We fit out automated car parks, and are converting the parking halls of one airport in stages.
We need a car parking robot that drives under a parked car, picks it up and sets it down in another bay.

1. Quantity: 50 robots a year. Works cost: aim for 60,000 euros each, bought parts included.
2. Cars: up to 2,500 kg, with up to 60% of that on one axle. Wheelbase 2,200 to 3,100 mm, track up to 1,600 mm. Tyres 640 to 735 mm in diameter and 165 to 320 mm wide.
3. It must pass under floor pans 140 mm above the floor, and between tyres that stand 1,200 mm apart.
4. It may touch a car only at its tyres, and must raise each tyre at least 20 mm off the floor.
5. Once in place under the car, it has 20 s to pick it up.
6. The aisles leave no room for manoeuvring. With a car, it must travel lengthwise and sideways and turn on the spot. Speed lengthwise: at least 0.9 m/s.
7. The floors are indoor concrete, with joints that step by up to 2 mm. Wet cars drip water and salt.
8. Supply is 48 V. One charge must last 8 hours at an average of 550 W. The hall's floor chargers give 58 V and 15 A through three sprung brushes 28 mm apart: plus, pilot, minus.
9. The floor carries printed position codes. Gates keep people out, and their interlock is offered by radio. Safety functions: PL d to ISO 13849-1. A stop button must be within reach at each end.
10. If power fails, the car must stay held. Staff must then be able to free car and robot from the robot's ends.
11. Our repair hoist takes 450 kg. Nothing that is lifted out for repair may weigh more.

The designer's answer:

**What 2,500 kg means at one tyre**

With 60% on one axle, a tyre carries 750 kg, or 7.4 kN. The track limit puts that load 800 mm from the robot's centreline. Everything that holds it must fit below 140 mm. I set the height at 125 mm: 15 floor clearance, an 8 mm base plate, the mechanism, and a 3 mm deck.

**Two halves instead of one long frame**

A one-piece frame with sliding clamps must suit the 3,100 wheelbase, so it sticks out 900 mm further than needed under the shortest car. It also has to go on the hoist whole. I choose two like modules, one turned half round, each serving one axle. At an estimated 740 kg for the robot, a module weighs about 370 kg. Four M12 threads in its top plate take eye bolts.

**Lifting by squeezing**

Arms that close first and then rise need a lifting stroke inside 125 mm. Instead, two roller arms swing against each tyre from front and rear, and their closing wedges it up. Each has a low row of rollers at 52 mm, which starts the lift, and a high row at 92 mm, on which the tyre rests. For a stiff 640 tyre the shut arms give 63 mm of lift at the widest track. Tyre flattening takes part of that; I estimate 30 to 50 mm remains.

Each arm bears 3.7 kN, 360 mm from its pivot. As the tyre leaves the floor, the low roller presses at 38 degrees from vertical: 3.7 kN × tan 38° × 0.36 m = 1.04 kN m. A flattened tyre raises this to an estimated 1.37 kN m.

The arm is milled from 42CrMo4. Its weakest section is where the channel under the beam starts: 3.7 kN × 235 mm / 7,480 mm³ = 116 MPa, and sideways bending adds about half as much. The rollers are turned acetal on 20 mm steel shafts.

**Holding the pivots upright**

The load tips each pivot post with 3.7 × 0.36 = 1.3 kN m. A post standing only on the 8 mm base plate would put all of that into the plate. I therefore tie the post tops with a 12 mm bridge, 88.5 mm above the posts' seats. The moment becomes a pair of 15 kN forces, and the left and right tyres balance each other through the plates. Each arm turns on two 45 mm taper roller bearings.

**One motor for two arms**

A linear actuator on a 100 mm lever would need 14 kN, and there would be eight, each with its motor, drive and brake. The cost aim speaks for four. One 1 kW servo with a 64:1 gearbox turns a right-hand and a left-hand worm in line, and each worm drives a sector of a 50-tooth wheel on its arm. With 31% assumed for the worms, 180 N m × 50 × 0.31 = 2.8 kN m, or 1.4 kN m an arm. At 47 rpm the 90 degree swing takes 16 s.

The lead angle is only 4.8 degrees, so the worms hold the car at rest without power if friction exceeds 0.08. The motor brake can hold it alone: 200 N m against 2,740 / 50 = 55 N m. The worms are case-hardened 16MnCr5 and the sectors phosphor bronze. Each sector's teeth take 1.37 kN m / 0.1 m = 13.7 kN; their strength and wear remain to be calculated. The two thrusts meet in the tube that couples the worms, and a thrust bearing takes any difference.

**Driving and carrying are separate jobs**

Sideways travel rules out plain driven wheels. Steered wheels need a turning drive each, and above a 112 mm wheel there is no height for it. Mecanum wheels move the robot any way with one motor each.

They cannot carry the car. Four wheels under the heavy axle would take (1,500 + 370) × 9.81 / 4 = 4.6 kN each, on a barrel roller with 7.5 mm of tread. So the eight drive wheels are sprung, and a car presses the frame down 1 mm on to eight swivel castors. The springs keep about 1 kN on each drive wheel. The castors under the heavy axle take about 3.55 kN each. On an uneven floor two opposite ones can bear it all, 7.1 kN each. That is slightly above the 6.9 kN of a 700 kg castor, so I specify 800 kg, or 7.8 kN, within the same height and swing circle; such castors may be dearer and harder to swing round.

The drive wheels pull 8 × 19 N m / 0.056 m = 2.7 kN. Swinging all castors round from rest needs an estimated 2.2 kN. Wheel speed is 187 rpm, which gives 1.1 m/s. The wheels can drop 5 mm and rise 7 mm from empty ride height, so they follow the floor joints.

**Changing the wheelbase**

At 2,200 wheelbase the decks stand 470 mm apart, yet the link must open by 900. A telescope would need several stages, or tubes running into the bays for battery and electronics. A double scissor of four S355 bars, 910 mm between end pins, folds into the gap. One end pin on each module is fixed; the other rides on a profile rail. A 16 × 5 ball screw moves the slider with 3.3 kN.

Nearly shut, the scissor turns that into only 0.33 kN between the modules. Each module therefore drives its own mass, and the link sets the distance. A slip coupling protects the screw. The range between buffers is 2,080 to 3,205 mm.

**Frame and processes at 50 a year**

A hundred frames a year do not repay casting patterns. I weld them from laser-cut S355, mostly 8 mm, stress-relieve them, and then mill the seats for posts, worm drives and rails in one set-up. Decks are laser-cut aluminium, noses laser-cut and bent steel. Only the roller treads, 4,800 a year, and the worm covers are moulded. Most other made parts are turned, milled or laser-cut. Gearmotors, castors, bearings, rails, ball screw, batteries and most electronics are bought.

**Power, cables and wet cars**

Each module has a 48 V, 52 Ah battery. Together they hold 5.0 kWh against 550 W × 8 h = 4.4 kWh. A three-pad contact plate in each base plate meets the floor brushes. Thirteen servo drives each feed their motor through one hybrid cable. Data and the stop loop cross the link in two conduits clipped to the bars.

Drives and control units sit in a bay between two lengthwise webs, sealed by a foam strip under the deck and slit rubber transits in the walls. Sintered plugs drain and vent it. Thin walls keep castor spray out.

**Stopping and rescue**

Each nose has a stop button, and a scanner at one corner. They act through safety relays on both the drives' torque-off inputs and the contactors. The radio interlock allows travel in any direction, turning, clamping and link movement only with the gates shut, because a person beside the robot can stand where neither scanner looks. An open gate therefore halts all work in that hall. A service socket in each nose takes outside power and a handset that opens the clamps and releases the wheel brakes. Staff must come in through a gate to use it, so the safety relay lets the handset open the clamps whatever the gates report, but only while its key is held down.

**Assembly and service**

Wheel units and castors go into the finished frame first, then the arms on their posts. The worm drives are lowered beside the sectors and slid 10 mm into mesh. The bridge, electronics, nose and link drive follow; then the scissor is pinned in and the decks close. The battery comes out through the bridge's hatch. Drawing a module's two clevis pins and unplugging the conduits frees it for the hoist.

**Check against the brief**

1. Cost: not costed. Four clamp motors instead of eight, laser-cut frames and bought drives serve it.
2. Cars: wheelbase met. Payload to be tested, as clamp torque has only 2% in hand on the estimate. At 1,600 track a 320 mm tyre overhangs the arm's end by 110 mm, also to be tested. Failure calls for a larger gearmotor or longer arms.
3. Passage: met, 125 high under 140 and 1,000 wide between 1,200.
4. Tyres only: met, arms 113 mm high. Lift: 30 to 50 mm estimated, to be tested.
5. Pick-up: 16 s at rated speed, to be tested under load.
6. Directions: met by layout; castor swing to be tested, also for grip on wet floors. Speed: met, 1.1 m/s against 0.9.
7. Steps and splashes: to be tested. The blackened steel parts need a coating against salt, which isn't in the model yet. The castors are unsprung, so an uneven floor can put the whole load on two of a module's four: 7.1 kN each, against a rating of 7.8 kN.
8. Running time: 9 h by capacity if the modules draw alike, to be tested with ageing. Each battery allows 2.5 kWh / 8 h = 312 W, 57% of the average; the heavier module's share must be worked out. Charger: contacts and voltage match, but each module must be charged separately; whether that suits the halls is still to be asked.
9. Floor-code cameras: met. Stop buttons: 880 mm from the axle, so not surely within reach; I need the cars' longest overhang; if it hides them, the noses must be longer. PL d: to be assessed for the whole chain. The scanners miss a wedge along each flank, so the robot depends on the gates.
10. Holding and rescue: provided, except that each nose still lacks a towing eye, to be added; holding to be tested with worn-in worms.
11. Hoist: about 370 kg a module, to be weighed.

design.py (build123d, millimetres) builds the pieces and their assembly, and ends with product, the parts list, where each made piece names the folder of its shop programs. Its other words: bodies: what moves as one, the first standing still; joins: how the copies of a body hold; joints: a tree, each at 0 in the pose drawn; stops: copies that meet at the end of a range; loops: pins that close a linkage; couples: gears, screws, belts and cables; rolls: how it runs on the floor; springs: their two ends; cables: drawn only; order: each copy with the way it comes from, and how far; show: about six seconds of the product at work; along: threaded on before the wire is fixed; carries: the load of its use; yearly: how many are made in a year; spec: the ratings, loads, sizes and flows of such a product; drives: what moves each axis; tools: tool points with their payload; tolerances: datums, sizes and fits that matter, by piece. Part 1 of 4:

FILE: design.py
"""Tyre-clamping parking robot: two like modules on Mecanum wheels and load castors, eight roller arms, a scissor link."""

from collections import defaultdict, namedtuple
from math import asin, atan2, cos, degrees, hypot, pi, radians, sin, sqrt, tan

from build123d import *


X, Y, Z = Vector(1, 0, 0), Vector(0, 1, 0), Vector(0, 0, 1)
BOTH = (1, -1)

# ---- Module. Its origin lies on the floor midway between its clamps; +y points to the link.
HALF_WIDTH, HEIGHT = 500, 125
FRONT, REAR, NOSE_DEPTH = -785, 865, 100
GAP = 450  # between the decks
MODULE_Y = REAR + GAP / 2
SKIN = 3  # deck and nose
NOTCH = [(500, 200), (428, 250), (402, 525), (500, 565)]  # over each folded arm

# ---- Welded frame
PLATE, CLEARANCE = 8, 15
BASE_TOP, WALL_TOP = CLEARANCE + PLATE, HEIGHT - SKIN
SEAT_DEPTH, SEAT_CORNER = 1.5, 11  # the seats of posts, blocks and rails are milled in one set-up, after welding and stress relief
SEAT_Z = BASE_TOP - SEAT_DEPTH
INSIDE = HALF_WIDTH - PLATE
SPINE_X, POCKET_X, SKIRT_X, NOSE_RIB_X = 254, 384, 482, 215  # middles of the plates
CROSS_RIB_Y, CROSS_WALL_Y, END_WALL_Y = 248, 574, 776
POCKET_FROM, SKIRT_HALF = 254, 90  # the shut arms stay 7 clear of the welded skirt
BRIDGE_Z, BRIDGE_T, BRIDGE_HALF = 110, 12, 252
CABLE_Z, LAP_Z = 88, 72
TRANSIT_X, TRANSIT_Z = {"Cable transit": -66, "Motor seal": 50}, 100  # in the cross walls; these shut the electronics bay
LANES = {"Cable transit": {26: 12, 40: 4.5, 50: 4.5, 60: 4.5, 70: 4.5, 80: 4.5, 90: 4.5, 104: 10},  # each way's distance from the middle, and its size
         "Motor seal": {22: 12, 34: 4.5, 42: 4.5, 50: 4.5, 58: 4.5, 75: 16}}
GROMMETS = {"Large grommet": (120, 40), "Small grommet": (44, 34), "Eye grommet": (20, 20),  # the cable windows that they line
            "Motor seal": (76, 24), "Cable transit": (100, 22)}
SEALED = {kind: {x - abs(TRANSIT_X[kind]): d for x, d in lanes.items()} for kind, lanes in LANES.items()}
FOAM_W, FOAM_T, FOAM_GAP = 8, 6, 4  # the bay's sealing strip, and the room that squeezes it by a third
TRACK_Z, TRACK_W = WALL_TOP - FOAM_GAP, 10  # it lies on spines and cross walls, and in grooves across bridge and centre ribs
BRIDGE_GAP = 4.5  # round the bridge in the spines' notches, where the strip is squeezed by a quarter
DRAINS = [(230, 100), (128, 394), (-128, -394), (200, -412), (-200, 412)]  # one in each room of the bay
GROMMET_WALL, GROMMET_LIP = 1.5, 3
BATTERY_HATCH, LIFTING_AT = (488, 396), (375, 105)  # in the bridge; M12 for eye bolts
WALL_SCREW_X, NOSE_SCREW_Y = (-460, -275, 275, 460), (-800, -860)
POCKET_SCREW_Y, RIB_SCREW_Y, BRIDGE_SCREW_AT = 400, 592, (268, 185)  # the deck's screws stand on steel, outside the sealing strip

# ---- Nose
NOSE_Y, NOSE_CORNER, NOSE_END = FRONT - NOSE_DEPTH, 430, -782
RECESS_HALF, RECESS_DEPTH, RECESS_Z = 140, 40, 50
STOP_AT, BUTTONS_AT = (0, 85), [(-105, 80), (75, 80), (115, 80)]
DISPLAY_AT, DISPLAY, DISPLAY_SCREWS = (-275, 64), (76, 74), 92
LAMP_AT, LAMP, LAMP_SCREWS = (352, 53), (116, 10), 130
AERIAL_AT = (165, 62)
SCANNER_AT, SCANNER_R, SCANNER_SCREWS = (-445, -888), 30, 20  # it stands out at the corner, and so sees along the whole front
SCANNER_EAR = (60, 50)  # direction and length of its ear on the base plate
SCANNER_GAP = (36, 56, 82)  # along the front, along the side, upper edge
SCANNER_SLIT = (102, 66, 76)  # along the side, lower and upper edge

# ---- Arm. Its origin lies on the floor under its pivot; +y along it, +x toward the tyre.
PIVOT_X, PIVOT_Y = 440, 155
ARM_BOTTOM, LEDGE_Z, BEAM_TOP, HUB_TOP, ARM_TOP = 25, 53, 66, 95, 105  # the hub ends below the lock nut, whose rim is free for spanner and key
HUB_R, TAIL_R, BEAM_X, ARM_LENGTH = 47, 85, (-36, 15), 337.6
LUG_X, LUG_Y = 58, 50
CHANNEL = (29, 125, 310, 30)  # under the beam: width, from, to, depth
ROLLER_D, ROLLER_L, ROLLER_PITCH = 42, 57.2, 57.4
ROLLER_SHAFT_D, ROLLER_BORE, JOURNAL_L, CROSS_PIN = 20, 20.2, 13, (4, 30)  # bright bar, with play in rollers, arm and tip plate
LOW_AT, LOW_COUNT, LOW_END = Vector(39, LUG_Y, 52), 5, 299.8  # where a row starts, its rollers, and how far along it the end roller starts
HIGH_AT, HIGH_COUNT, HIGH_END = Vector(-5, 107, 92), 4, 245
HIGH_SLANT, HIGH_LUG = 4, (34, 24)
HIGH_WAY = Y.rotate(Axis.Z, HIGH_SLANT)
TIP_T, TIP_RIM, TIP_SCREWS = 12, 15, [(x, z) for x in (-25.5, 4.5) for z in (35, 56)]
END_ROLLER_L, END_ROLLER_WELL, END_WASHER_D, END_WASHER_T = 60, (27, 5.5), 26, 5  # each row ends in a roller outside the tip plate; shaft and sunk washer fill it to its end
TAPER = (45, 75, 20)  # taper roller bearing 32009
TAPER_Z, CUP_SEAT, HUB_RIB_D = (28, 76), TAPER[1] - 0.04, 66  # the turning cups are pressed in, P7; the cones slide on
SPIGOT_D, POST_SCREW_R, POST_SEAT_D, SEAL_T, LOCK_NUT_H = 16, 15.5, 60, 0.3, 12

# ---- Worm drive
MODULE, TEETH, WORM_D, WORM_L, PRESSURE, BACKLASH = 4, 50, 48, 60, 20, 0.3
HELIX = degrees(asin(MODULE / WORM_D))
LEAD = pi * MODULE / cos(radians(HELIX))
PITCH_R = TEETH * LEAD / (2 * pi)
SECTOR_T, SECTOR_TEETH, SECTOR_MIDDLE, SECTOR_SCREW_R = 28, 17, 225, 69
SECTOR_SPAN = SECTOR_TEETH * 360 / TEETH
WORM_X, WORM_Z = PIVOT_X - PITCH_R - WORM_D / 2, LEDGE_Z + SECTOR_T / 2
SHAFT_D, KEY = 25, (8, 7, 32)  # parallel key DIN 6885 A
KEYSEAT, KEYWAY = 4, 15.8
BLOCK_Y, INNER_BLOCK_Y = 225, 87  # faces toward the worm, which has a bearing on each side
BLOCK_W, BLOCK_LIP, BLOCK_T, MOTOR_BLOCK_T = 85, 5, 24, 57
BLOCK_SCREW_X, BLOCK_DOWEL_X, BLOCK_HOLE_Y, BLOCK_DOWEL_L = 31, 15, 11, 18
SLIDE_IN = 10  # the drive is lowered beside the sectors, and slid into mesh against the edge of its seats
WORM_BEARING, HEAD_BEARING, FLOAT = (25, 52, 15), (35, 62, 14), 1  # two 6205, and a 6007 at the gearbox; all three float
HEAD_SHOULDER, HEAD_BALL = 43.6, 8
THRUST_BEARING, THRUST_CIRCLE, THRUST_PILOT = (25, 75, 28), 58, 4  # ZKLF2575: it alone locates the shaft, and bears one arm's full thrust
HEAD_SEAT_Y, INNER_SEAT_Y = BLOCK_Y + BLOCK_LIP + FLOAT, INNER_BLOCK_Y - BLOCK_LIP - FLOAT  # the bearings' shoulders on the worms
THRUST_Y = BLOCK_Y + BLOCK_T - THRUST_PILOT
NECK_D, COLLAR, HEAD_D, SHAFT_NUT_H = 36, (41, 4), 34, 20
TUBE_D, STUB_END, STUB_KEY_Y, STUB_PIN_Y, STUB_PIN_D = 45, 1, 45, 16, 8  # the tube that couples the two worms
SPLINE = (6, 21, 25, 5)  # ISO 14: teeth, inside, outside, width
COVER_D, COVER_WALL, COVER_SEAT, COVER_SLOT, COVER_FOOT, FILLER_D = 64, 2.5, 2, (102, 30), 30, 16  # the grease case round each worm
COVER_HALF, COVER_LEG, COVER_DRAFT = (BLOCK_Y - INNER_BLOCK_Y) / 2 + COVER_SEAT - 0.4, 2.8, 0.6
MOTOR_SOCKET, MOTOR_WINDOW = (23, 6, 14), (71, 90, 68)  # M23 on the motor's back: across, long, above the axis; in the cross wall: z, width, height
HYBRID_PLUG = (27, 34, 60)  # angled: across, from its mouth to the elbow, from there to the cable
FOLD_SENSOR, FOLD_STOP, TYRE_SENSOR, FOLD_LEAD_Z = (478, 45), (452, 45), (30, 40), 78  # y, z
SENSOR_X, STOP_X = PIVOT_X + BEAM_X[0] - 3, PIVOT_X + BEAM_X[0] - 0.5  # both are set by their threads

# ---- Wheel unit. Its origin lies in the middle of the wheel; +x outward, +y to its hinge.
WHEEL_X, WHEEL_Y, WHEEL_R = 393, (CROSS_WALL_Y + END_WALL_Y) / 2, 56
BARRELS, BARREL_R, BARREL_END_R, BARREL_L = 6, 15.5, 12.7, 46  # on each of a wheel's two hubs, 1.6 apart
STAGGER = 90 / BARRELS  # from the keyway to a roller: with one hub turned over, its rollers fill the other's gaps
BARREL_CIRCLE, CORE_D, CORE_L, BARREL_PIN = WHEEL_R - BARREL_R, 16, 48, (8, 12, 2)  # the pin, its head and the head's height
NEEDLE_BEARING, THRUST_WASHER, BARREL_PLAY = (8, 12, 12), (8, 18, 1), 0.4  # one of each at both ends of a roller
HUB_DISC_R, HUB_WAIST_R, HUB_HALF, HUB_WAIST, HUB_BOSS = 52, 22.5, 29, 13, 32.5
HUB_POCKET, HUB_FLOOR, HUB_LUG, HUB_NOTCH, HUB_NOTCH_FLOOR = (CORE_L + 2 * THRUST_WASHER[2] + BARREL_PLAY, 35, 5.5), 23, 30.5, (26, 22), 34
WHEEL_HALF = 2 * HUB_BOSS
FORK, FORK_IN, FORK_OUT, FORK_Y, FORK_HALF_H = 65.5, -85.5, 76.5, 59, 30
HINGE_Y, FORK_END, TOE_END, TOE_STEP, TOE_Z = 74, 89, -93, -40, (-22, -10)
INNER_BEARING, OUTER_BEARING, FORK_LIP = (25, 47, 12), (25, 42, 9), 3  # 6005, 6905
SPRING_Y, SPRING_D, SPRING_WIRE, SPRING_FITTED, SPRING_FREE, SPRING_COILS = -77, 34, 4, 54, 80, 6  # 16 N/mm, 67 at the wheel
BUMP_Z, BUMP_R, CAP_T, TOE_HOLE = 62.5, 12, 5, 19
PIN_D, BUSH = 16, (18, 12, 24, 1)  # flanged dry bush: outside, length, flange, flange thickness
LUG_PLAY, CLIP_PLAY = 0.5, 0.8

# ---- Load castors. Empty, the robot rides on its sprung drive wheels, 0.91 kN on each. A car presses it down on to the castors,
# which then carry it, 3.5 kN each under the heavier axle; the springs keep 1.03 kN on each drive wheel, with 5 of travel left.
# Each castor has four narrow wheels that turn singly. Swinging all eight round from rest takes 2.2 kN; the motors give 2.7, and the rollers grip with 3.5.
CASTOR_WHEEL, CASTOR_LIFT, CASTOR_TRAIL, CASTOR_WEB, CASTOR_PLAY = (80, 17), 1, 24, 8, 0.5
CASTOR_PLATE, CASTOR_TOP, CASTOR_SCREWS = (80, 10), 106, 60
CASTOR_SEAT_Z, CASTOR_HOLE, CASTOR_WALL_TOP = CASTOR_TOP - SEAT_DEPTH, 152, 116
POCKET_BAY, CASTOR_BAY = POCKET_X - SPINE_X - PLATE, 154
POCKET_MIDDLE = Vector((SPINE_X + POCKET_X) / 2, -377)  # between spine and pocket wall, where no gearmotor lies
OUTER_CASTOR = Vector(SPINE_X + (CASTOR_BAY - PLATE) / 2, POCKET_MIDDLE.Y)
INNER_CASTOR = Vector(SPINE_X, CROSS_WALL_Y) - Vector(1, 1) * (PLATE + CASTOR_BAY) / 2  # in the corner of spine and cross wall
SPINE_ARCH, POCKET_ARCH = (76, 72), (118, 84)  # the outer castor swings through them: width, top

# ---- Scissor link
BAR_L, BAR_W, BAR_T, BAR_Z = 910, 50, 12, (66, 80)
BAR_MIDDLE_W = 60  # a bar's width at its middle pin
LINK_Y = 862  # line of the end pins on each module
RISE = MODULE_Y - LINK_Y
SPREAD = sqrt(BAR_L**2 - RISE**2) / 2
CLIP_AT, CONDUIT_Z, CONDUIT_D, CONDUIT_APART = 230, 106, 12, 25
SOCKETS_X, SOCKET_Z, LINK_LEAD_X = (322, 352), 104, -295  # in the end walls
RAIL_Y, RAIL_FROM, RAIL_L, RAIL_PITCH, RAIL_SCREWS = 825, 20, 470, 60, 8  # profile rail size 20
CARRIAGE, CARRIAGE_HOLES, CARRIAGE_BACK = (92.2, 63, 30), (40, 53), 12  # the long one, HGW20HC; it stands inboard of the pin, and stays on its rail
CLEVIS_Z = SEAT_Z + CARRIAGE[2]
CLEVIS, CLEVIS_BACK, CLEVIS_NOSE, CLEVIS_THROAT, CLEVIS_PLAY, SLIDER_LIP = (68, 96, 52.5), 4, 22, 27, 0.4, 3
SCREW_Y, SCREW_Z, SCREW_LEAD, SCREW_END = 816, 84, 5, 488  # ball screw 16 x 5
BRACKET_X, BRACKET_W = (-65, -55, 0, 15, 40), 60  # motor face, its back, the support's wall, the stop
BRACKET_FLOOR, BRACKET_TOP, BRACKET_SCREWS = 50, 116, [(x, y) for x in (-36, 6) for y in (-18, 18)]
BUFFER_T, BUFFER_Z = 10, (53, 61)  # the slider meets one at each end
ENCODER_AT, WIRE_Z = (75, 808), 76  # its draw wire reads the far slider
NUT_CIRCLE, SUPPORT_CIRCLE, GUARD_SCREWS = 38, 44, [(-52, 40), (-12, 40)]

# ---- Gearmotors: flange, its corners, pilot, its height, bolt circle, screw, shaft, its length, key, gearbox (across, long), motor (across, long)
Gearmotor = namedtuple("Gearmotor", "flange corner pilot rim circle screw shaft out key body gearbox frame motor")
TRAVEL = Gearmotor(60, 4, 50, 4.9, 70, 5, 14, 25, 5, 58, 75, 60, 150)
CLAMP = Gearmotor(90, 10, 80, 3, 100, 6, SPLINE[1], 27, None, 86, 110, 80, 170)
LINK = Gearmotor(60, 4, 50, 4.9, 70, 5, 14, 25, 5, 58, 60, 60, 130)
MOTOR_FLANGE, ENCODER_CAP, PLUG = 8, (56, 22), 10

# ---- Electrics: size, and plugs as (place, direction)
Device = namedtuple("Device", "size plugs")
EAR, EAR_T = 12, 4


def top_plugs(height, **places):
    return {name: (Vector(x, y, height), Z) for name, (x, y) in places.items()}


def end_plugs(length, **places):
    return {name: (Vector(x, side * length / 2, 22), side * Y) for name, (x, side) in places.items()}


DEVICES = {
    "Servo drive": Device((116, 76, 32), top_plugs(32, motor=(40, 0), power=(10, 0), sto_in=(-18, 20), sto_out=(-18, -20), bus_in=(-40, 20), bus_out=(-40, -20))),
    "Fuse": Device((34, 70, 24), top_plugs(24, line=(0, -22), load=(0, 22))),
    "Contactor": Device((44, 56, 36), top_plugs(36, line=(-11, -16), load=(-11, 16), coil=(11, -16), mirror=(11, 16))),
    "Distribution block": Device((108, 76, 25), top_plugs(25, plus=(44, 0), minus=(22, -25), rescue=(22, 0), converter=(0, -25),
                                                          **{f"out{k}": at for k, at in enumerate([(22, 25), (44, 25), (44, -25), (-44, 25), (-44, 0), (-44, -25), (-22, -25)])})),
    "Converter": Device((100, 70, 32), top_plugs(32, line=(36, -20), rescue=(0, -20), load=(-36, -20))),
    "Safety relay": Device((108, 70, 32), top_plugs(32, coil=(44, -18), mirror=(44, 18), link=(22, -18), supply=(22, 18), sto=(0, -18), scanner=(0, 18),
                                                    service=(-22, -18), status=(-22, 18), reset=(-44, -18), button=(-44, 18), gates=(-33, 0))),
    "Controller": Device((108, 130, 28), top_plugs(28, supply=(-40, 45), link=(-40, 22), camera=(-40, 0), gyro=(-40, -22), radio=(-40, -45),
                                                   scanner=(-18, -45), display=(0, -45), board=(20, -45), bus=(40, -45), relay=(40, 0))),
    "Gyro": Device((40, 40, 24), top_plugs(24, data=(0, 0))),
    "Radio": Device((80, 50, 26), top_plugs(26, data=(24, 0), gates=(0, 0), aerial=(-24, 0))),
    "Charge receiver": Device((112, 112, 32), top_plugs(32, load=(12, -20))),
    "Link encoder": Device((56, 40, 64), {"bus": (Vector(28, 12, WIRE_Z - SEAT_Z), X)}),
}
DEVICES["Clamp drive"] = DEVICES["Servo drive"]  # it has an M23 socket where the others have a gland for the motor's cable
CONTACT_PLATE, CONTACT_PAD, CONTACT_PITCH, CONTACT_SEAL = 86, (24, 76, 1), 28, 49  # the receiver's insulator and its three pads, which look down through the base plate
DRIVE_X, CLAMP_DRIVE_Y = 200, 335
TRAVEL_DRIVES = [(49, 494, -90), (DRIVE_X, -490, -90), (-DRIVE_X, 490, 90), (-49, -494, 90)]  # x, y and angle
ON_BASE = {"Fuse": (60, 312, 0), "Contactor": (44, 385, 180), "Distribution block": (-84, 515, 0), "Converter": (-84, 425, 0),
           "Charge receiver": (-84, 322, 0), "Safety relay": (DRIVE_X, -CLAMP_DRIVE_Y, 90), "Gyro": (-36, -286, 90), "Radio": (-36, -371, 90),
           "Controller": (84, -346, 0)}
BATTERY, BATTERY_FOOT, BATTERY_SCREWS = (420, 300, 90), 8, [(x, y) for x in (-195, 195) for y in (-135, 135)]
BATTERY_PLUGS = end_plugs(BATTERY[1], plus=(90, 1), minus=(-60, 1), converter=(-25, 1), charge=(-100, 1), key=(-60, -1))
HANDLE_X, HANDLE_WELL, HANDLE_BAR = 130, (90, 130, 45), (20, 10)  # a sunk handle at each end of its top
BOARD_AT, BOARD, BOARD_SCREWS, BOARD_LIFT = (84, -486), (110, 90, 1.6), [(x, y) for x in (-50, 50) for y in (-40, 40)], 8
BOARD_PLUGS = {"supply": (0, 35), "tyre_left": (-30, 35), "tyre_right": (30, 35), "fold_left": (-46, 15), "fold_right": (46, 15),
               "start": (-11, -35), "reset": (11, -35), "lamp": (33, -35)}
CAMERA_AT, CAMERA, CAMERA_Z, CAMERA_SCREWS = (-100, -335), (50, 50, 46), 62, 30
CAMERA_HOLE, CAMERA_WINDOW = 42, (49, 3)
CAMERA_BRACKET, CAMERA_FOOT_HOLES = (60, 34, 84), (25, 20)  # width, foot, height; along the foot, across

# ================================================================ features used throughout

COARSE = {3: 0.5, 4: 0.7, 5: 0.8, 6: 1, 8: 1.25, 10: 1.5, 12: 1.75}
CLEAR = {3: 3.4, 4: 4.5, 5: 5.5, 6: 6.6, 8: 9, 10: 11}
Bore = namedtuple("Bore", "at along d depth blind tap thread pitch ream sink", defaults=(False, 0, 0, 0, 0, 0))


def frame(at, axis=Z, x=None):
    return Location(Plane(origin=Vector(at), z_dir=axis, x_dir=x))


def polar(r, angle, z=0):
    return Vector(r * cos(radians(angle)), r * sin(radians(angle)), z)


def corners(circle):
    """Four places on a bolt circle, at 45 degrees."""
    return [polar(circle / 2, 45 + 90 * k) for k in range(4)]


def clearance(m, at, along, depth, sunk=False):
    return Bore(Vector(at), along, CLEAR[m], depth, sink=2.24 * m if sunk else 0)


def tapped(m, at, along, thread, through=False, pitch=None):
    pitch = pitch or COARSE[m]
    return Bore(Vector(at), along, round(m - pitch + 0.01, 1), thread + (0 if through else 3 * pitch), not through, m, thread, pitch)


def reamed(d, at, along, depth, blind=False):
    return Bore(Vector(at), along, round(d - 0.21, 1), depth, blind, ream=d, sink=round(d) + 1)


def turned(profile):
    """A body of revolution about z from (radius, z) corners."""
    profile = [p for p, q in zip(profile, [*profile[1:], profile[0]]) if p != q]
    return Solid.revolve(Face(Wire.make_polygon([(r, 0, z) for r, z in profile])), 360, Axis.Z)


def drill(holes):
    """Takes drilled, tapped, reamed and countersunk holes out of the part being built."""
    cutters = []
    for h in holes:
        r = (h.tap or h.ream or h.d) / 2
        mouth = [(h.sink / 2, 0), (r, h.sink / 2 - r)] if h.sink else [(r, 0)]
        wall = [(r, h.thread), (h.d / 2, h.thread)] if h.tap and h.blind else []
        last = h.d / 2 if wall else r
        cutters.append(frame(h.at, h.along) * turned([(0, 0), *mouth, *wall, (last, h.depth), (0, h.depth + 0.6 * last * h.blind)]))
    if cutters:
        add(cutters, mode=Mode.SUBTRACT)


def corner_radius(width, height):
    return min(10, min(width, height) / 2 - 1)


def outline(points, radius=0, windows=(), rounds=()):
    """A plate's shape: its corners, less windows (x, y, width, height) and round holes (x, y, d)."""
    with BuildSketch() as shape:
        add(Face(Wire.make_polygon(points if sum(a[0] * b[1] - a[1] * b[0] for a, b in zip(points, [*points[1:], points[0]])) > 0 else points[::-1])))
        if radius:
            fillet(shape.vertices(), radius)
        for x, y, w, h in windows:
            with Locations((x, y)):
                RectangleRounded(w, h, corner_radius(w, h), mode=Mode.SUBTRACT)
        for x, y, d in rounds:
            with Locations((x, y)):
                Circle(d / 2, mode=Mode.SUBTRACT)
    return shape.sketch


def span(x0, x1, y0, y1):
    return [(x0, y0), (x1, y0), (x1, y1), (x0, y1)]


def both_sides(half):
    return [*half, *((-x, y) for x, y in reversed(half))]


def both_ends(half):
    return [*((x, -y) for x, y in reversed(half)), *half]


def block(x0, x1, y0, y1, z0, z1, mode=Mode.ADD):
    add(Solid.make_box(x1 - x0, y1 - y0, z1 - z0, Plane((x0, y0, z0))), mode=mode)


def rod(d, at, way, length, mode=Mode.ADD):
    add(Solid.make_cylinder(d / 2, length, Plane(origin=Vector(at), z_dir=way)), mode=mode)


def plate(shape, thickness, holes=()):
    with BuildPart() as part:
        extrude(shape, thickness, dir=Z)
        drill(holes)
    return part.part


def lathed(profile, holes=()):
    with BuildPart() as part:
        add(turned(profile))
        drill(holes)
    return part.part


def sleeve(outside, bore, length, edge=0.5):
    """Profile of a ring with broken edges."""
    a, b = bore / 2, outside / 2
    return [(a + edge, 0), (b - edge, 0), (b, edge), (b, length - edge), (b - edge, length), (a + edge, length), (a, length - edge), (a, edge)]


def keyway(width, to, z0, z1):
    block(0, to, -width / 2, width / 2, z0, z1, Mode.SUBTRACT)


def keyseat(z):
    """Seat for the 8 x 7 key in a 25 shaft, on its +x side."""
    with BuildSketch(Plane((SHAFT_D / 2 - KEYSEAT, 0, z), Z, X)) as seat:
        SlotOverall(KEY[2] + 0.4, KEY[0])
    extrude(seat.sketch, KEYSEAT + 1, mode=Mode.SUBTRACT)


# ================================================================ frame

SIDES = [Rot(0, 0, 0), Rot(0, 0, 180)]  # the left half of a module is its right half turned round
WHEEL_UNITS = [(side * Pos(WHEEL_X, end * WHEEL_Y, WHEEL_R), end) for side in SIDES for end in BOTH]
PIVOTS = [Vector(x * PIVOT_X, y * PIVOT_Y) for x in BOTH for y in BOTH]
POST_SCREWS = [polar(POST_SCREW_R, 120 * k) for k in range(3)]
BLOCK_ROWS_Y = [s * y for y in (BLOCK_Y + BLOCK_HOLE_Y, INNER_BLOCK_Y - BLOCK_HOLE_Y) for s in BOTH]
BLOCK_ROWS = [Vector(s * WORM_X, y) for s in BOTH for y in BLOCK_ROWS_Y]
CASTORS = [side * Pos(at) for side in SIDES for at in (OUTER_CASTOR, INNER_CASTOR)]
RAIL_SCREW_X = [RAIL_FROM + RAIL_L / 2 + RAIL_PITCH * (k - (RAIL_SCREWS - 1) / 2) for k in range(RAIL_SCREWS)]
CARRIAGE_SCREWS = [Vector(x * CARRIAGE_HOLES[0] / 2, y * CARRIAGE_HOLES[1] / 2) for x in BOTH for y in BOTH]
RISER_DOWELS = [Vector(s * 16, -15) for s in BOTH]
RISERS = {s: Vector(s * SPREAD + CARRIAGE_BACK, RAIL_Y) for s in BOTH}
DRIVES = TRAVEL_DRIVES + [(s * DRIVE_X, s * CLAMP_DRIVE_Y, s * 90) for s in BOTH]
LINK_DRIVE = (-DRIVE_X, CLAMP_DRIVE_Y, 90)
CAMERA_FOOT = [Vector(CAMERA_AT[0] + s * CAMERA_FOOT_HOLES[1], CAMERA_AT[1] + CAMERA[1] / 2 + CAMERA_FOOT_HOLES[0]) for s in BOTH]
DECK_SCREWS = [*((x, s * y) for x in WALL_SCREW_X for y in (CROSS_WALL_Y, END_WALL_Y) for s in BOTH), *((0, s * RIB_SCREW_Y) for s in BOTH),
               *((s * x, e * y) for x, y in (BRIDGE_SCREW_AT, (POCKET_X, POCKET_SCREW_Y)) for s in BOTH for e in BOTH)]

CABLE_WAYS = {
    "Cross rib": [("Small grommet", s * u, CABLE_Z - 4) for u in (221, 60) for s in BOTH],
    "Cross wall": [(kind, x, TRANSIT_Z) for kind, x in TRANSIT_X.items()],
    "Centre rib": [("Large grommet", u, CABLE_Z) for u in (350, 485)],
    "End wall": [*(("Large grommet", s * 122, CABLE_Z - 8) for s in BOTH), ("Eye grommet", LINK_LEAD_X, SCREW_Z)],
    "Nose rib": [("Small grommet", -815, 59)],
}


def cable_windows(piece):
    return [(u, z, *GROMMETS[kind]) for kind, u, z in CABLE_WAYS[piece]]


def point(place, at):
    return (place * Pos(at)).position


def ears(name, x, y, angle=0):
    """Where the two screws of an electric unit stand."""
    return [Vector(x, y) + polar(s * (DEVICES[name].size[0] + EAR) / 2, angle) for s in BOTH]


def base_plate_outline():
    inner, outer, wall = POCKET_X + PLATE / 2, SKIRT_X + PLATE / 2, CROSS_WALL_Y - PLATE / 2
    ear = [(outer, SKIRT_HALF), (PIVOT_X + 42, SKIRT_HALF + 12), (PIVOT_X + 42, PIVOT_Y + 15), (PIVOT_X + 15, PIVOT_Y + 42), (inner, PIVOT_Y + 60), (inner, wall), (HALF_WIDTH, wall)]
    end = -END_WALL_Y - PLATE / 2
    half = [(NOSE_CORNER - 4, NOSE_Y + 6), (INSIDE, end), (HALF_WIDTH, end), *both_ends(ear), (HALF_WIDTH, REAR)]
    windows = [(x * (WHEEL_X + (FORK_IN + FORK_OUT) / 2), y * WHEEL_Y, FORK_OUT - FORK_IN + 10, 2 * FORK_Y + 2) for x in BOTH for y in BOTH]
    windows += [(x * 195, y * WHEEL_Y, 260, 2 * FORK_Y + 2) for x in BOTH for y in BOTH]  # under the travel gearmotors
    windows += [(*ON_BASE["Charge receiver"][:2], CONTACT_PLATE + 2, CONTACT_PLATE + 2)]
    rounds = [(*CAMERA_AT, CAMERA_HOLE), *((at.position.X, at.position.Y, CASTOR_HOLE) for at in CASTORS)]
    with BuildSketch() as shape:
        add(outline(both_sides(half), windows=windows, rounds=rounds))
        with Locations(Vector(SCANNER_AT) + polar(SCANNER_EAR[1] / 2, SCANNER_EAR[0])):
            SlotCenterToCenter(SCANNER_EAR[1], 2 * SCANNER_R, rotation=SCANNER_EAR[0])
    return shape.sketch


def base_plate_seats():
    """Under the worm drives, the pivot posts, and the link's rails and fittings."""
    x0, x1, near = WORM_X - BLOCK_W / 2 - SLIDE_IN - 1, WORM_X + BLOCK_W / 2 + 0.1, INNER_BLOCK_Y - BLOCK_T - SEAT_CORNER - 1
    ends = {1: BLOCK_Y + MOTOR_BLOCK_T + MOTOR_FLANGE + SEAT_CORNER, -1: BLOCK_Y + BLOCK_T + SEAT_CORNER + 1}
    worms = [outline(span(s * x0, s * x1, s * e * near, s * e * far), SEAT_CORNER) for s in BOTH for e, far in ends.items()]
    link = outline(span(2 - INSIDE, INSIDE - 2, END_WALL_Y + PLATE, REAR + SEAT_CORNER + 2), SEAT_CORNER)
    return [*worms, *(Pos(p) * Circle(POST_SEAT_D / 2) for p in PIVOTS), link]


def base_plate_holes():
    below = lambda m, places: [clearance(m, (p.X, p.Y, 0), Z, PLATE, sunk=True) for p in places]
    dowels = lambda places: [reamed(7.97, (p.X, p.Y, 0), Z, PLATE) for p in places]
    threads = lambda m, places: [tapped(m, (p.X, p.Y, PLATE), -Z, PLATE, through=True) for p in places]
    units = [p for name, at in ON_BASE.items() for p in ears(name, *at)] + [p for at in (*DRIVES, LINK_DRIVE) for p in ears("Servo drive", *at)]
    return [
        *(reamed(SPIGOT_D, p + (PLATE - SEAT_DEPTH) * Z, -Z, PLATE - SEAT_DEPTH) for p in PIVOTS), *below(6, [p + q for p in PIVOTS for q in POST_SCREWS]),
        *dowels([p + s * BLOCK_DOWEL_X * X for p in BLOCK_ROWS for s in BOTH]), *below(8, [p + s * BLOCK_SCREW_X * X for p in BLOCK_ROWS for s in BOTH]),
        *threads(8, [point(unit, (0, SPRING_Y, 0)) for unit, _ in WHEEL_UNITS]),
        *below(6, [Vector(s * x, RAIL_Y) for s in BOTH for x in RAIL_SCREW_X]),
        *dowels([at + p for at in RISERS.values() for p in RISER_DOWELS]), *below(5, [at + p for at in RISERS.values() for p in CARRIAGE_SCREWS]),
        *below(6, [Vector(x, SCREW_Y + y) for x, y in BRACKET_SCREWS]), *below(4, [Vector(SCANNER_AT) + s * SCANNER_SCREWS / 2 * X for s in BOTH]),
        *threads(6, map(Vector, BATTERY_SCREWS)), *threads(4, units + CAMERA_FOOT), *threads(3, [Vector(BOARD_AT) + p for p in BOARD_SCREWS]),
        *(tapped(4, p, Z, PLATE - SEAT_DEPTH, through=True) for p in ears("Link encoder", *ENCODER_AT)), *(tapped(10, p, Z, PLATE, through=True, pitch=1) for p in DRAINS),
    ]


def make_base_plate():
    seats = base_plate_seats()
    with BuildPart() as base:
        extrude(base_plate_outline(), PLATE, dir=Z)
        for seat in seats:
            extrude(Pos(0, 0, PLATE) * seat, SEAT_DEPTH, dir=-Z, mode=Mode.SUBTRACT)
        drill(base_plate_holes())
    return base.part


def edge_threads(m, places):
    return [tapped(m, (u, WALL_TOP, PLATE / 2), -Y, 9) for u in places]


def arch(middle, width, top):
    """An opening in a wall's foot."""
    return outline(span(middle - width / 2, middle + width / 2, 0, top), 10)


def spine_outline():
    """Sealing strips fill the room under the deck, and under and beside the bridge."""
    end, step = CROSS_WALL_Y - PLATE / 2, BRIDGE_HALF + BRIDGE_GAP
    half = [(end, BASE_TOP), (end, TRACK_Z), (step, TRACK_Z), (step, BRIDGE_Z - BRIDGE_GAP)]
    return outline(both_sides(half)) - arch(OUTER_CASTOR.Y, *SPINE_ARCH)


GLANDS = [(-FOLD_SENSOR[0], FOLD_LEAD_Z), TYRE_SENSOR]  # for the sensors' leads
SPINE_HOLES = [tapped(12, (*at, PLATE), -Z, PLATE, through=True, pitch=1.5) for at in GLANDS]


def make_spine():
    return plate(spine_outline(), PLATE, SPINE_HOLES)


def cross_wall_outline():
    """A clamp's gearmotor is plugged in through the large window, from the wheel bay, and backs into it when it is changed."""
    lap, bay = PLATE / 2 + 0.1, SPINE_X + TRACK_W / 2
    return outline(both_sides([(INSIDE, BASE_TOP), (INSIDE, WALL_TOP), (bay, WALL_TOP), (bay, TRACK_Z), (lap, TRACK_Z), (lap, LAP_Z)]),
                   windows=[*cable_windows("Cross wall"), (WORM_X, *MOTOR_WINDOW)])


WALL_HOLES = edge_threads(4, WALL_SCREW_X)


def make_cross_wall():
    return plate(cross_wall_outline(), PLATE, WALL_HOLES)


def end_wall_outline():
    return outline(span(-INSIDE, INSIDE, BASE_TOP, WALL_TOP), windows=cable_windows("End wall"))


END_WALL_HOLES = WALL_HOLES + [tapped(16, (s * x, SOCKET_Z, PLATE), -Z, PLATE, through=True, pitch=1.5) for s in BOTH for x in SOCKETS_X]


def make_end_wall():
    return plate(end_wall_outline(), PLATE, END_WALL_HOLES)


def front_side_wall_outline():
    return outline(span(CROSS_WALL_Y - PLATE / 2, END_WALL_Y + PLATE / 2, BASE_TOP, WALL_TOP))


def make_front_side_wall():
    return plate(front_side_wall_outline(), PLATE)


def rear_side_wall_outline():
    return outline(span(CROSS_WALL_Y - PLATE / 2, REAR, BASE_TOP, WALL_TOP))


def make_rear_side_wall():
    return plate(rear_side_wall_outline(), PLATE)


def pocket_wall_outline():
    return outline(span(POCKET_FROM, CROSS_WALL_Y - PLATE / 2, BASE_TOP, WALL_TOP)) - arch(-OUTER_CASTOR.Y, *POCKET_ARCH)


POCKET_WALL_HOLES = [*edge_threads(4, [POCKET_SCREW_Y]), tapped(12, (*FOLD_SENSOR, PLATE), -Z, PLATE, through=True, pitch=1), tapped(10, (*FOLD_STOP, PLATE), -Z, PLATE, through=True)]


def make_pocket_wall():
    return plate(pocket_wall_outline(), PLATE, POCKET_WALL_HOLES)


def skirt_outline():
    """It stays clear of the bridge, which lies on machined faces only."""
    return outline(span(-SKIRT_HALF, SKIRT_HALF, BASE_TOP, BRIDGE_Z - 1))


SKIRT_HOLES = [tapped(12, (*TYRE_SENSOR, PLATE), -Z, PLATE, through=True, pitch=1)]


def make_skirt():
    return plate(skirt_outline(), PLATE, SKIRT_HOLES)


def clamp_rib_outline():
    """The tube between the worms drops into its notch."""
    a, b, top = SPINE_X + PLATE / 2, SKIRT_X - PLATE / 2, BRIDGE_Z - 1
    return outline([(a, BASE_TOP), (b, BASE_TOP), (b, top), (WORM_X + 27, top), (WORM_X + 27, WORM_Z - 11), (WORM_X + 12, WORM_Z - 26),
                    (WORM_X - 22, WORM_Z - 26), (WORM_X - 37, WORM_Z - 11), (WORM_X - 37, top), (a, top)])


def make_clamp_rib():
    return plate(clamp_rib_outline(), PLATE)


def cross_rib_outline():
    end = SPINE_X - PLATE / 2
    return outline(span(-end, end, BASE_TOP, BRIDGE_Z - 1), windows=cable_windows("Cross rib"))


def make_cross_rib():
    return plate(cross_rib_outline(), PLATE)


def centre_rib_outline():
    a, b, lap = CROSS_RIB_Y + PLATE / 2, END_WALL_Y - PLATE / 2, PLATE / 2 + 0.1
    groove = [(CROSS_WALL_Y + u, z) for u, z in both_sides([(TRACK_W / 2, WALL_TOP), (TRACK_W / 2, TRACK_Z)])]
    return outline([(a, BASE_TOP), (CROSS_WALL_Y - lap, BASE_TOP), (CROSS_WALL_Y - lap, LAP_Z + 0.2), (CROSS_WALL_Y + lap, LAP_Z + 0.2), (CROSS_WALL_Y + lap, BASE_TOP),
                    (b, BASE_TOP), (b, WALL_TOP), *groove, (a + 20, WALL_TOP), (a, BRIDGE_Z - 1)], windows=cable_windows("Centre rib"))


CENTRE_RIB_HOLES = edge_threads(4, [RIB_SCREW_Y])


def make_centre_rib():
    return plate(centre_rib_outline(), PLATE, CENTRE_RIB_HOLES)


def nose_rib_outline():
    return outline(span(NOSE_Y + 13, -END_WALL_Y - PLATE / 2, BASE_TOP, WALL_TOP), windows=cable_windows("Nose rib"))


NOSE_RIB_HOLES = edge_threads(4, NOSE_SCREW_Y)


def make_nose_rib():
    return plate(nose_rib_outline(), PLATE, NOSE_RIB_HOLES)


def hinge_lug_outline():
    wall = END_WALL_Y - PLATE / 2 - WHEEL_Y
    return outline([(FORK_Y + 4, BASE_TOP), (wall, BASE_TOP), (wall, WHEEL_R + 45), (HINGE_Y - 4, WHEEL_R + 20), (FORK_Y + 1, WHEEL_R + 10), (FORK_Y + 1, WHEEL_R - 10)])


HINGE_LUG_HOLES = [reamed(PIN_D, (HINGE_Y, WHEEL_R, face), way, PLATE) for face, way in ((PLATE, -Z), (0, Z))]  # each pair is reamed in line before the side walls are welded on
LUGS_X = (FORK_IN - BUSH[3] - LUG_PLAY - PLATE, FORK_OUT + BUSH[3] + LUG_PLAY)


def make_hinge_lug():
    return plate(hinge_lug_outline(), PLATE, HINGE_LUG_HOLES)


CASTOR_PATTERN = [Vector(x, y) * CASTOR_SCREWS / 2 for x in BOTH for y in BOTH]
POCKET_SEAT, CORNER_SEAT = (POCKET_MIDDLE.X - OUTER_CASTOR.X, POCKET_BAY), (0, CASTOR_BAY)  # middle, from the castor's axis, and width
CASTOR_SEAT_HOLES = [clearance(8, p + PLATE * Z, -Z, PLATE) for p in CASTOR_PATTERN]
PAD_HALF = CASTOR_PLATE[0] / 2 + 1


def castor_seat_outline(middle, width):
    return outline(span(middle - width / 2, middle + width / 2, -CASTOR_BAY / 2, CASTOR_BAY / 2))


def castor_seat(middle, width):
    """The four pads of a frame are milled level in one set-up, after welding."""
    shape, pad = castor_seat_outline(middle, width), outline(span(-PAD_HALF, PAD_HALF, -PAD_HALF, PAD_HALF), SEAT_CORNER)
    with BuildPart() as seat:
        extrude(shape, PLATE, dir=Z)
        extrude(pad, SEAT_DEPTH, dir=Z, mode=Mode.SUBTRACT)
        drill(CASTOR_SEAT_HOLES)
    return seat.part


def make_castor_seat():
    return castor_seat(*POCKET_SEAT)


def make_corner_castor_seat():
    return castor_seat(*CORNER_SEAT)


def castor_wall_outline(width):
    """It carries the seat's free edge or shuts the spine's arch, and keeps what the castor throws up from electrics and worms."""
    return outline(span(-width / 2, width / 2, BASE_TOP, CASTOR_WALL_TOP))


def make_castor_wall():
    return plate(castor_wall_outline(POCKET_BAY), SKIN)


def make_corner_castor_wall():
    return plate(castor_wall_outline(CASTOR_BAY), SKIN)


def clamp_bridge_outline():
    """Ties the tops of the four pivot posts and the worm blocks together. The worms' covers are filled through its round holes."""
    half = both_ends([(SKIRT_X + 8, PIVOT_Y + 25), (POCKET_X + 8, BRIDGE_HALF)])
    return outline(both_sides(half), 10, windows=[(0, 0, *BATTERY_HATCH), *((s * 345, 0, 130, 120) for s in BOTH)],
                   rounds=[(x * WORM_X, y * PIVOT_Y, FILLER_D + 4) for x in BOTH for y in BOTH])


BRIDGE_HOLES = [
    *(reamed(SPIGOT_D, p, Z, BRIDGE_T) for p in PIVOTS),  # reamed in line with the base plate's
    *(clearance(6, p + q + BRIDGE_T * Z, -Z, BRIDGE_T, sunk=True) for p in PIVOTS for q in POST_SCREWS),
    *(clearance(8, p + Vector(s * BLOCK_SCREW_X, 0, BRIDGE_T), -Z, BRIDGE_T, sunk=True) for p in BLOCK_ROWS for s in BOTH),
    *(tapped(12, (x * LIFTING_AT[0], y * LIFTING_AT[1], BRIDGE_T), -Z, BRIDGE_T, through=True) for x in BOTH for y in BOTH),  # a module is lifted and turned over by these
    *(tapped(4, (x * BRIDGE_SCREW_AT[0], y * BRIDGE_SCREW_AT[1], BRIDGE_T), -Z, BRIDGE_T, through=True) for x in BOTH for y in BOTH),
]


def make_clamp_bridge():
    shape = clamp_bridge_outline()
    with BuildPart() as bridge:
        extrude(shape, BRIDGE_T, dir=Z)
        for x in (-SPINE_X, SPINE_X):  # grooves for the deck's sealing strip
            block(x - TRACK_W / 2, x + TRACK_W / 2, -BRIDGE_HALF, BRIDGE_HALF, BRIDGE_T - FOAM_GAP, BRIDGE_T, Mode.SUBTRACT)
        drill(BRIDGE_HOLES)
    return bridge.part


# ================================================================ deck and nose


def deck_outline():
    return outline(both_sides([(HALF_WIDTH, FRONT), *both_ends(NOTCH), (HALF_WIDTH, REAR)]), 4)


DECK_HOLES = [clearance(4, (x, y, SKIN), -Z, SKIN, sunk=True) for x, y in DECK_SCREWS]


def make_deck():
    return plate(deck_outline(), SKIN, DECK_HOLES)


def folded(path, height, z):
    """A strip of skin, bent at the corners of path with an inside radius of its thickness. It lies left of path, which turns left."""
    points = [Vector(p) for p in path]
    normals = [(b - a).normalized().rotate(Axis.Z, 90) for a, b in zip(points, points[1:])]
    mitres = [normals[0], *((a + b) / (1 + a.dot(b)) for a, b in zip(normals, normals[1:])), normals[-1]]
    inner = [p + n * SKIN for p, n in zip(points, mitres)]
    with BuildPart() as strip:
        with BuildSketch(Plane.XY.offset(z)) as section:
            add(Face(Wire.make_polygon(points + inner[::-1])))
            for bends, radius in ((points[1:-1], 2 * SKIN), (inner[1:-1], SKIN)):
                fillet([v for v in section.vertices() if any((Vector(v) - p).length < 0.01 for p in bends)], radius)
        extrude(amount=height)
    return strip.part


FASCIA_PATH = [(-HALF_WIDTH, NOSE_END), (-NOSE_CORNER, NOSE_Y), (NOSE_CORNER, NOSE_Y), (HALF_WIDTH, NOSE_END)]
FASCIA_SCREWS = [(at[0] + s * apart / 2, at[1]) for at, apart in ((DISPLAY_AT, DISPLAY_SCREWS), (LAMP_AT, LAMP_SCREWS)) for s in BOTH]
FASCIA_ROUNDS = [(*AERIAL_AT, 10.5), *((*at, CLEAR[4]) for at in FASCIA_SCREWS)]
FASCIA_WINDOWS = [(*DISPLAY_AT, *DISPLAY), (*LAMP_AT, *LAMP)]


def make_nose_fascia():
    corner = Vector(FASCIA_PATH[1])
    way = (Vector(FASCIA_PATH[0]) - corner).normalized()
    out = way.rotate(Axis.Z, 90) * 8
    front, side, high = SCANNER_GAP
    with BuildPart() as fascia:
        add(folded(FASCIA_PATH, WALL_TOP - CLEARANCE, CLEARANCE))
        block(-RECESS_HALF, RECESS_HALF, NOSE_Y - 1, NOSE_Y + 5, RECESS_Z, HEIGHT, Mode.SUBTRACT)
        for x, z, w, h in FASCIA_WINDOWS:
            block(x - w / 2, x + w / 2, NOSE_Y - 1, NOSE_Y + 5, z - h / 2, z + h / 2, Mode.SUBTRACT)
        for x, z, d in FASCIA_ROUNDS:
            rod(d, (x, NOSE_Y - 1, z), Y, 6, Mode.SUBTRACT)
        opening = [corner + (front, -8), corner + (front, 8), corner + way * side - out, corner + way * side + out, corner + (-8, -8)]
        slit = [corner + way * u + out * s for u, s in ((side - 5, 1), (side - 5, -1), (SCANNER_SLIT[0], -1), (SCANNER_SLIT[0], 1))]
        for shape, z0, z1 in ((opening, CLEARANCE, high), (slit, *SCANNER_SLIT[1:])):
            extrude(Face(Wire.make_polygon([p + z0 * Z for p in shape])), z1 - z0, dir=Z, mode=Mode.SUBTRACT)
    return fascia.part


PANEL_Y = NOSE_Y + RECESS_DEPTH


def nose_top_outline():
    return outline(both_sides([(RECESS_HALF, PANEL_Y), (RECESS_HALF, NOSE_Y), (NOSE_CORNER, NOSE_Y), (HALF_WIDTH - 2.4, FRONT - 0.5)]), SKIN)


NOSE_TOP_HOLES = [clearance(4, (s * NOSE_RIB_X, y, SKIN), -Z, SKIN, sunk=True) for s in BOTH for y in NOSE_SCREW_Y]


def make_nose_top():
    return plate(nose_top_outline(), SKIN, NOSE_TOP_HOLES)


PANEL_PATH = [(RECESS_HALF + SKIN, NOSE_Y + SKIN), (RECESS_HALF + SKIN, PANEL_Y + SKIN), (-RECESS_HALF - SKIN, PANEL_Y + SKIN), (-RECESS_HALF - SKIN, NOSE_Y + SKIN)]
BUTTON_HOLE = 22.5  # IEC 60947-5-1, size 22


def make_nose_panel():
    with BuildPart() as panel:
        add(folded(PANEL_PATH, WALL_TOP - RECESS_Z, RECESS_Z))
        for x, z in (STOP_AT, *BUTTONS_AT):
            rod(BUTTON_HOLE, (x, PANEL_Y - 1, z), Y, 6, Mode.SUBTRACT)
    return panel.part


def nose_sill_outline():
    return outline(span(-RECESS_HALF - 7, RECESS_HALF + 7, NOSE_Y + SKIN, PANEL_Y + 7))


def make_nose_sill():
    return plate(nose_sill_outline(), SKIN)


# ================================================================ arms

TAIL_ANGLES = (SECTOR_MIDDLE - SECTOR_SPAN / 2, SECTOR_MIDDLE + SECTOR_SPAN / 2)
SECTOR_SCREWS, SECTOR_DOWELS = (-46, 0, 46), (-23, 26)  # degrees from its middle


def beam_outline(extra=0):
    """Hub, beam and the lug of the low rollers, seen from above."""
    with BuildSketch() as shape:
        Circle(HUB_R)
        add(outline([(BEAM_X[0], 0), (HUB_R - 3, -10), (LUG_X, 25), (LUG_X, LUG_Y), (BEAM_X[1], LUG_Y), (BEAM_X[1], ARM_LENGTH + extra), (BEAM_X[0], ARM_LENGTH + extra)]))
        fillet([v for v in shape.vertices() if abs(v.X - BEAM_X[0]) < 0.01 and v.Y < HUB_R], 14)
        fillet([v for v in shape.vertices() if (v.X, v.Y) == (BEAM_X[1], LUG_Y)], 5.5)
        fillet([v for v in shape.vertices() if v.X > HUB_R - 2 and v.Y < 0], 14)
    return shape.sketch


def arm_outline(extra=0):
    """The same with the tail that carries the sector."""
    first, last = (polar(TAIL_R, a) for a in TAIL_ANGLES)
    with BuildSketch() as shape:
        with BuildLine():
            ThreePointArc(first, polar(TAIL_R, SECTOR_MIDDLE), last)
            Polyline(last, (HUB_R - 12, -20), (0, 0), (BEAM_X[0] + 5, 85), first)
        make_face()
        add(beam_outline(extra))
        fillet([v for v in shape.vertices() if (abs(v.X - BEAM_X[0]) < 0.01 and v.Y < 90) or (v.X > 25 and abs(hypot(v.X, v.Y) - HUB_R) < 0.01 and v.Y < -20)], 10)
    return shape.sketch


def high_lug_outline():
    with BuildSketch() as shape:
        with Locations(Pos(HIGH_AT.X, HIGH_AT.Y) * Rot(0, 0, HIGH_SLANT)):
            RectangleRounded(*HIGH_LUG, 3, align=(Align.CENTER, Align.MAX))
    return shape.sketch


def channel_outline():
    width, start, end, _ = CHANNEL
    return outline(span((sum(BEAM_X) - width) / 2, (sum(BEAM_X) + width) / 2, start, end), 9)


HIGH_ACROSS = HIGH_WAY.cross(Z)
LOW_PIN_AT = Vector(LOW_AT.X, LOW_AT.Y - JOURNAL_L / 2, BEAM_TOP)
HIGH_PIN_AT = HIGH_AT - HIGH_WAY * JOURNAL_L / 2 + HIGH_ACROSS * HIGH_LUG[0] / 2

ARM_HOLES = [
    *(tapped(10, polar(SECTOR_SCREW_R, SECTOR_MIDDLE + a, LEDGE_Z), -Z, 19) for a in SECTOR_SCREWS),
    *(reamed(9.97, polar(SECTOR_SCREW_R, SECTOR_MIDDLE + a, LEDGE_Z), -Z, 22, blind=True) for a in SECTOR_DOWELS),
    *(tapped(8, (x, ARM_LENGTH, z), -Y, 15) for x, z in TIP_SCREWS),
    reamed(ROLLER_BORE, LOW_AT, -Y, JOURNAL_L + 2, blind=True),
    reamed(ROLLER_BORE, HIGH_AT, -HIGH_WAY, HIGH_LUG[1]),
    Bore(LOW_PIN_AT, -Z, CROSS_PIN[0], BEAM_TOP - ARM_BOTTOM), Bore(HIGH_PIN_AT, -HIGH_ACROSS, CROSS_PIN[0], HIGH_LUG[0]),
]


def make_arm_carrier_right():
    with BuildPart() as arm:
        for shape, top in ((arm_outline(), LEDGE_Z), (beam_outline(), BEAM_TOP), (high_lug_outline(), ARM_TOP)):
            extrude(Pos(0, 0, ARM_BOTTOM) * shape, top - ARM_BOTTOM, dir=Z)
        rod(2 * HUB_R, (0, 0, ARM_BOTTOM), Z, HUB_TOP - ARM_BOTTOM)
        extrude(Pos(0, 0, ARM_BOTTOM) * channel_outline(), CHANNEL[3], dir=Z, mode=Mode.SUBTRACT)
        seat, rib, low, high = CUP_SEAT / 2, HUB_RIB_D / 2, TAPER_Z[0] + TAPER[2], TAPER_Z[1]
        add(turned([(0, ARM_BOTTOM), (seat + 1, ARM_BOTTOM), (seat, ARM_BOTTOM + 1), (seat, low), (rib, low), (rib, high), (seat, high),
                    (seat, HUB_TOP - 1), (seat + 1, HUB_TOP), (0, HUB_TOP)]), mode=Mode.SUBTRACT)
        drill(ARM_HOLES)
    return arm.part


def mirrored(part):
    with BuildPart() as other:
        add(mirror(part, Plane.XZ, mode=Mode.PRIVATE))
    return other.part


def make_arm_carrier_left():
    return mirrored(make_arm_carrier_right())


HIGH_TIP = HIGH_AT + HIGH_WAY * (ARM_LENGTH + TIP_T / 2 - HIGH_AT.Y) / HIGH_WAY.Y


def tip_plate_outline():
    """It lies between two rollers of each row and 6 below them; the tyre's belt spans that gap."""
    (low_x, _, low_z), (high_x, _, high_z) = (p + (TIP_RIM, 0, TIP_RIM) for p in (LOW_AT, HIGH_TIP))
    return outline([(BEAM_X[0] - 2, ARM_BOTTOM - 2), (25, ARM_BOTTOM - 2), (low_x, 40), (low_x, low_z), (BEAM_X[1], low_z), (high_x, high_z - 22), (high_x, high_z),
                    (BEAM_X[0] - 15, high_z), (BEAM_X[0] - 15, 75)], TIP_RIM - 1)


TIP_PLATE_HOLES = [  # countersunk on both faces, so that it fits either hand
    *(clearance(8, (x, z, face), way, TIP_T, sunk=True) for x, z in TIP_SCREWS for face, way in ((TIP_T, -Z), (0, Z))),
    *(reamed(d, (p.X, p.Z, TIP_T), -Z, TIP_T) for p, d in ((LOW_AT, ROLLER_BORE), (HIGH_TIP, ROLLER_SHAFT_D + 1))),  # the high shaft stands aslant in its hole
]


def make_tip_plate():
    return plate(tip_plate_outline(), TIP_T, TIP_PLATE_HOLES)


END_JOURNAL = END_ROLLER_L - END_ROLLER_WELL[1] + 0.2


def roller_shaft_profile(end):
    """The arm takes it at z < 0, with play, so that it bends freely. It runs on through the tip plate, and carries the end roller."""
    r, tip = ROLLER_SHAFT_D / 2, end + END_JOURNAL
    return [(0, -JOURNAL_L), (r - 1, -JOURNAL_L), (r, 1 - JOURNAL_L), (r, tip - 1), (r - 1, tip), (0, tip)]


def roller_shaft_holes(profile):
    """A cross pin keeps it from turning, and a screw holds the end roller"""
    return [Bore(Vector(ROLLER_SHAFT_D / 2, 0, -JOURNAL_L / 2), -X, CROSS_PIN[0] + 0.2, ROLLER_SHAFT_D), tapped(6, (0, 0, profile[-1][1]), -Z, 13)]


LOW_SHAFT, HIGH_SHAFT = roller_shaft_profile(LOW_END), roller_shaft_profile(HIGH_END)
ARM_ROLLER = sleeve(ROLLER_D, ROLLER_BORE, ROLLER_L, 1.5)


def end_roller_profile():
    a, b, well, floor = ROLLER_BORE / 2, ROLLER_D / 2, END_ROLLER_WELL[0] / 2, END_ROLLER_L - END_ROLLER_WELL[1]
    return [(a + 1, 0), (b - 1.5, 0), (b, 1.5), (b, END_ROLLER_L - 2.5), (b - 2.5, END_ROLLER_L), (well + 0.5, END_ROLLER_L), (well, END_ROLLER_L - 0.5), (well, floor), (a, floor), (a, 1)]


def make_low_roller_shaft():
    return lathed(LOW_SHAFT, roller_shaft_holes(LOW_SHAFT))


def make_high_roller_shaft():
    return lathed(HIGH_SHAFT, roller_shaft_holes(HIGH_SHAFT))


def make_arm_roller():
    return lathed(ARM_ROLLER)


def make_end_roller():
    return lathed(end_roller_profile())


END_WASHER, END_WASHER_HOLE = sleeve(END_WASHER_D, CLEAR[6], END_WASHER_T, 0.3), clearance(6, END_WASHER_T * Z, -Z, END_WASHER_T, sunk=True)


def make_end_washer():
    return lathed(END_WASHER, [END_WASHER_HOLE])


POST_THREAD = (TAPER_Z[1] + TAPER[2] - 1, BRIDGE_Z)  # M45 x 1.5 for the lock nut
PIVOT_POST = [(0, CLEARANCE + 0.5), (7, CLEARANCE + 0.5), (7.97, CLEARANCE + 1.5), (7.97, SEAT_Z), (26.5, SEAT_Z), (27, SEAT_Z + 0.5), (27, TAPER_Z[0] - SEAL_T),
              (22.5, TAPER_Z[0] - SEAL_T), (22.5, POST_THREAD[0] - 3), (21.3, POST_THREAD[0] - 3), (21.3, POST_THREAD[0]), (22.5, POST_THREAD[0]), (22.5, BRIDGE_Z - 1.2),
              (21.3, BRIDGE_Z), (7.92, BRIDGE_Z), (7.92, WALL_TOP - 2), (7, WALL_TOP - 1), (0, WALL_TOP - 1)]
POST_HOLES = [tapped(6, p + z * Z, way, thread) for p in POST_SCREWS for z, way, thread in ((SEAT_Z, Z, 15.5), (BRIDGE_Z, -Z, 10))]


def make_pivot_post():
    return lathed(PIVOT_POST, POST_HOLES)


# ================================================================ worm drive

SECTOR_BORE_R = HUB_R + 1.5
SECTOR_HOLES = [*(clearance(10, polar(SECTOR_SCREW_R, a, SECTOR_T), -Z, SECTOR_T) for a in SECTOR_SCREWS),
                *(reamed(10.05, polar(SECTOR_SCREW_R, a, SECTOR_T), -Z, SECTOR_T) for a in SECTOR_DOWELS)]


def sector_outline():
    half, tip = SECTOR_SPAN / 2, PITCH_R + MODULE
    with BuildSketch() as shape:
        with BuildLine():
            for r in (tip, SECTOR_BORE_R):
                ThreePointArc(polar(r, -half), polar(r, 0), polar(r, half))
            for s in BOTH:
                Line(polar(tip, s * half), polar(SECTOR_BORE_R, s * half))
        make_face()
    return shape.sketch


GAP_ANGLES = [k * 360 / TEETH - SECTOR_SPAN / 2 for k in range(SECTOR_TEETH + 1)]


def gap_section(height):
    """What the worm sweeps out of the wheel at this height above its axis. There its thread is a rack, and each flank is that rack's conjugate."""
    centres, lean, rise = PITCH_R + WORM_D / 2, tan(radians(PRESSURE)), LEAD / (2 * pi)
    reach = lambda addendum: sqrt((WORM_D / 2 + addendum * MODULE)**2 - height**2)  # from the worm's axis toward the wheel's

    def meshed(q, side):
        r = hypot(q, height)
        thread = side * (LEAD / 4 + BACKLASH / 2 - (r - WORM_D / 2) * lean) + rise * atan2(height, q)
        slope = side * lean * q / r + rise * height / r**2
        touch = (q - WORM_D / 2) / slope  # where the flank's normal passes through the pitch point
        return Vector(centres - q, touch, SECTOR_T / 2 + height).rotate(Axis.Z, degrees((thread - touch) / PITCH_R))

    deepest, last = reach(1.1), WORM_D / 2 - MODULE
    left, right = ([meshed(deepest + (last - deepest) * k / 4, side) for k in range(5)] for side in BOTH)
    root = Vector(centres - reach(1.4), rise * atan2(height, reach(1.4)), SECTOR_T / 2 + height)
    return Wire([Edge.make_spline(left), Edge.make_line(left[-1], right[-1]), Edge.make_spline(right[::-1]), Edge.make_three_point_arc(right[0], root, left[0])])


def tooth_gap():
    return Solid.make_loft([gap_section((SECTOR_T / 2 + 1) * k / 2) for k in range(-2, 3)])


def make_worm_sector_right():
    """17 teeth of a throated right-hand wheel of 50; one stands at angle 0, half way up. They wrap the worm, and touch it along lines across the face."""
    gap = tooth_gap()
    with BuildPart() as sector:
        extrude(sector_outline(), SECTOR_T, dir=Z)
        add([Rot(0, 0, angle) * gap for angle in GAP_ANGLES], mode=Mode.SUBTRACT)
        drill(SECTOR_HOLES)
    return sector.part


def make_worm_sector_left():
    return mirrored(make_worm_sector_right())


def hollow_end(d, depth, z, head_d):
    """Profile of a shaft's head from its face at z, with the bore for the gearbox's shaft; the shaft runs toward +z."""
    return [(0, z + depth + 0.3 * d), (d / 2, z + depth), (d / 2, z + 0.5), (d / 2 + 0.5, z), (head_d / 2 - 0.5, z), (head_d / 2, z + 0.5)]
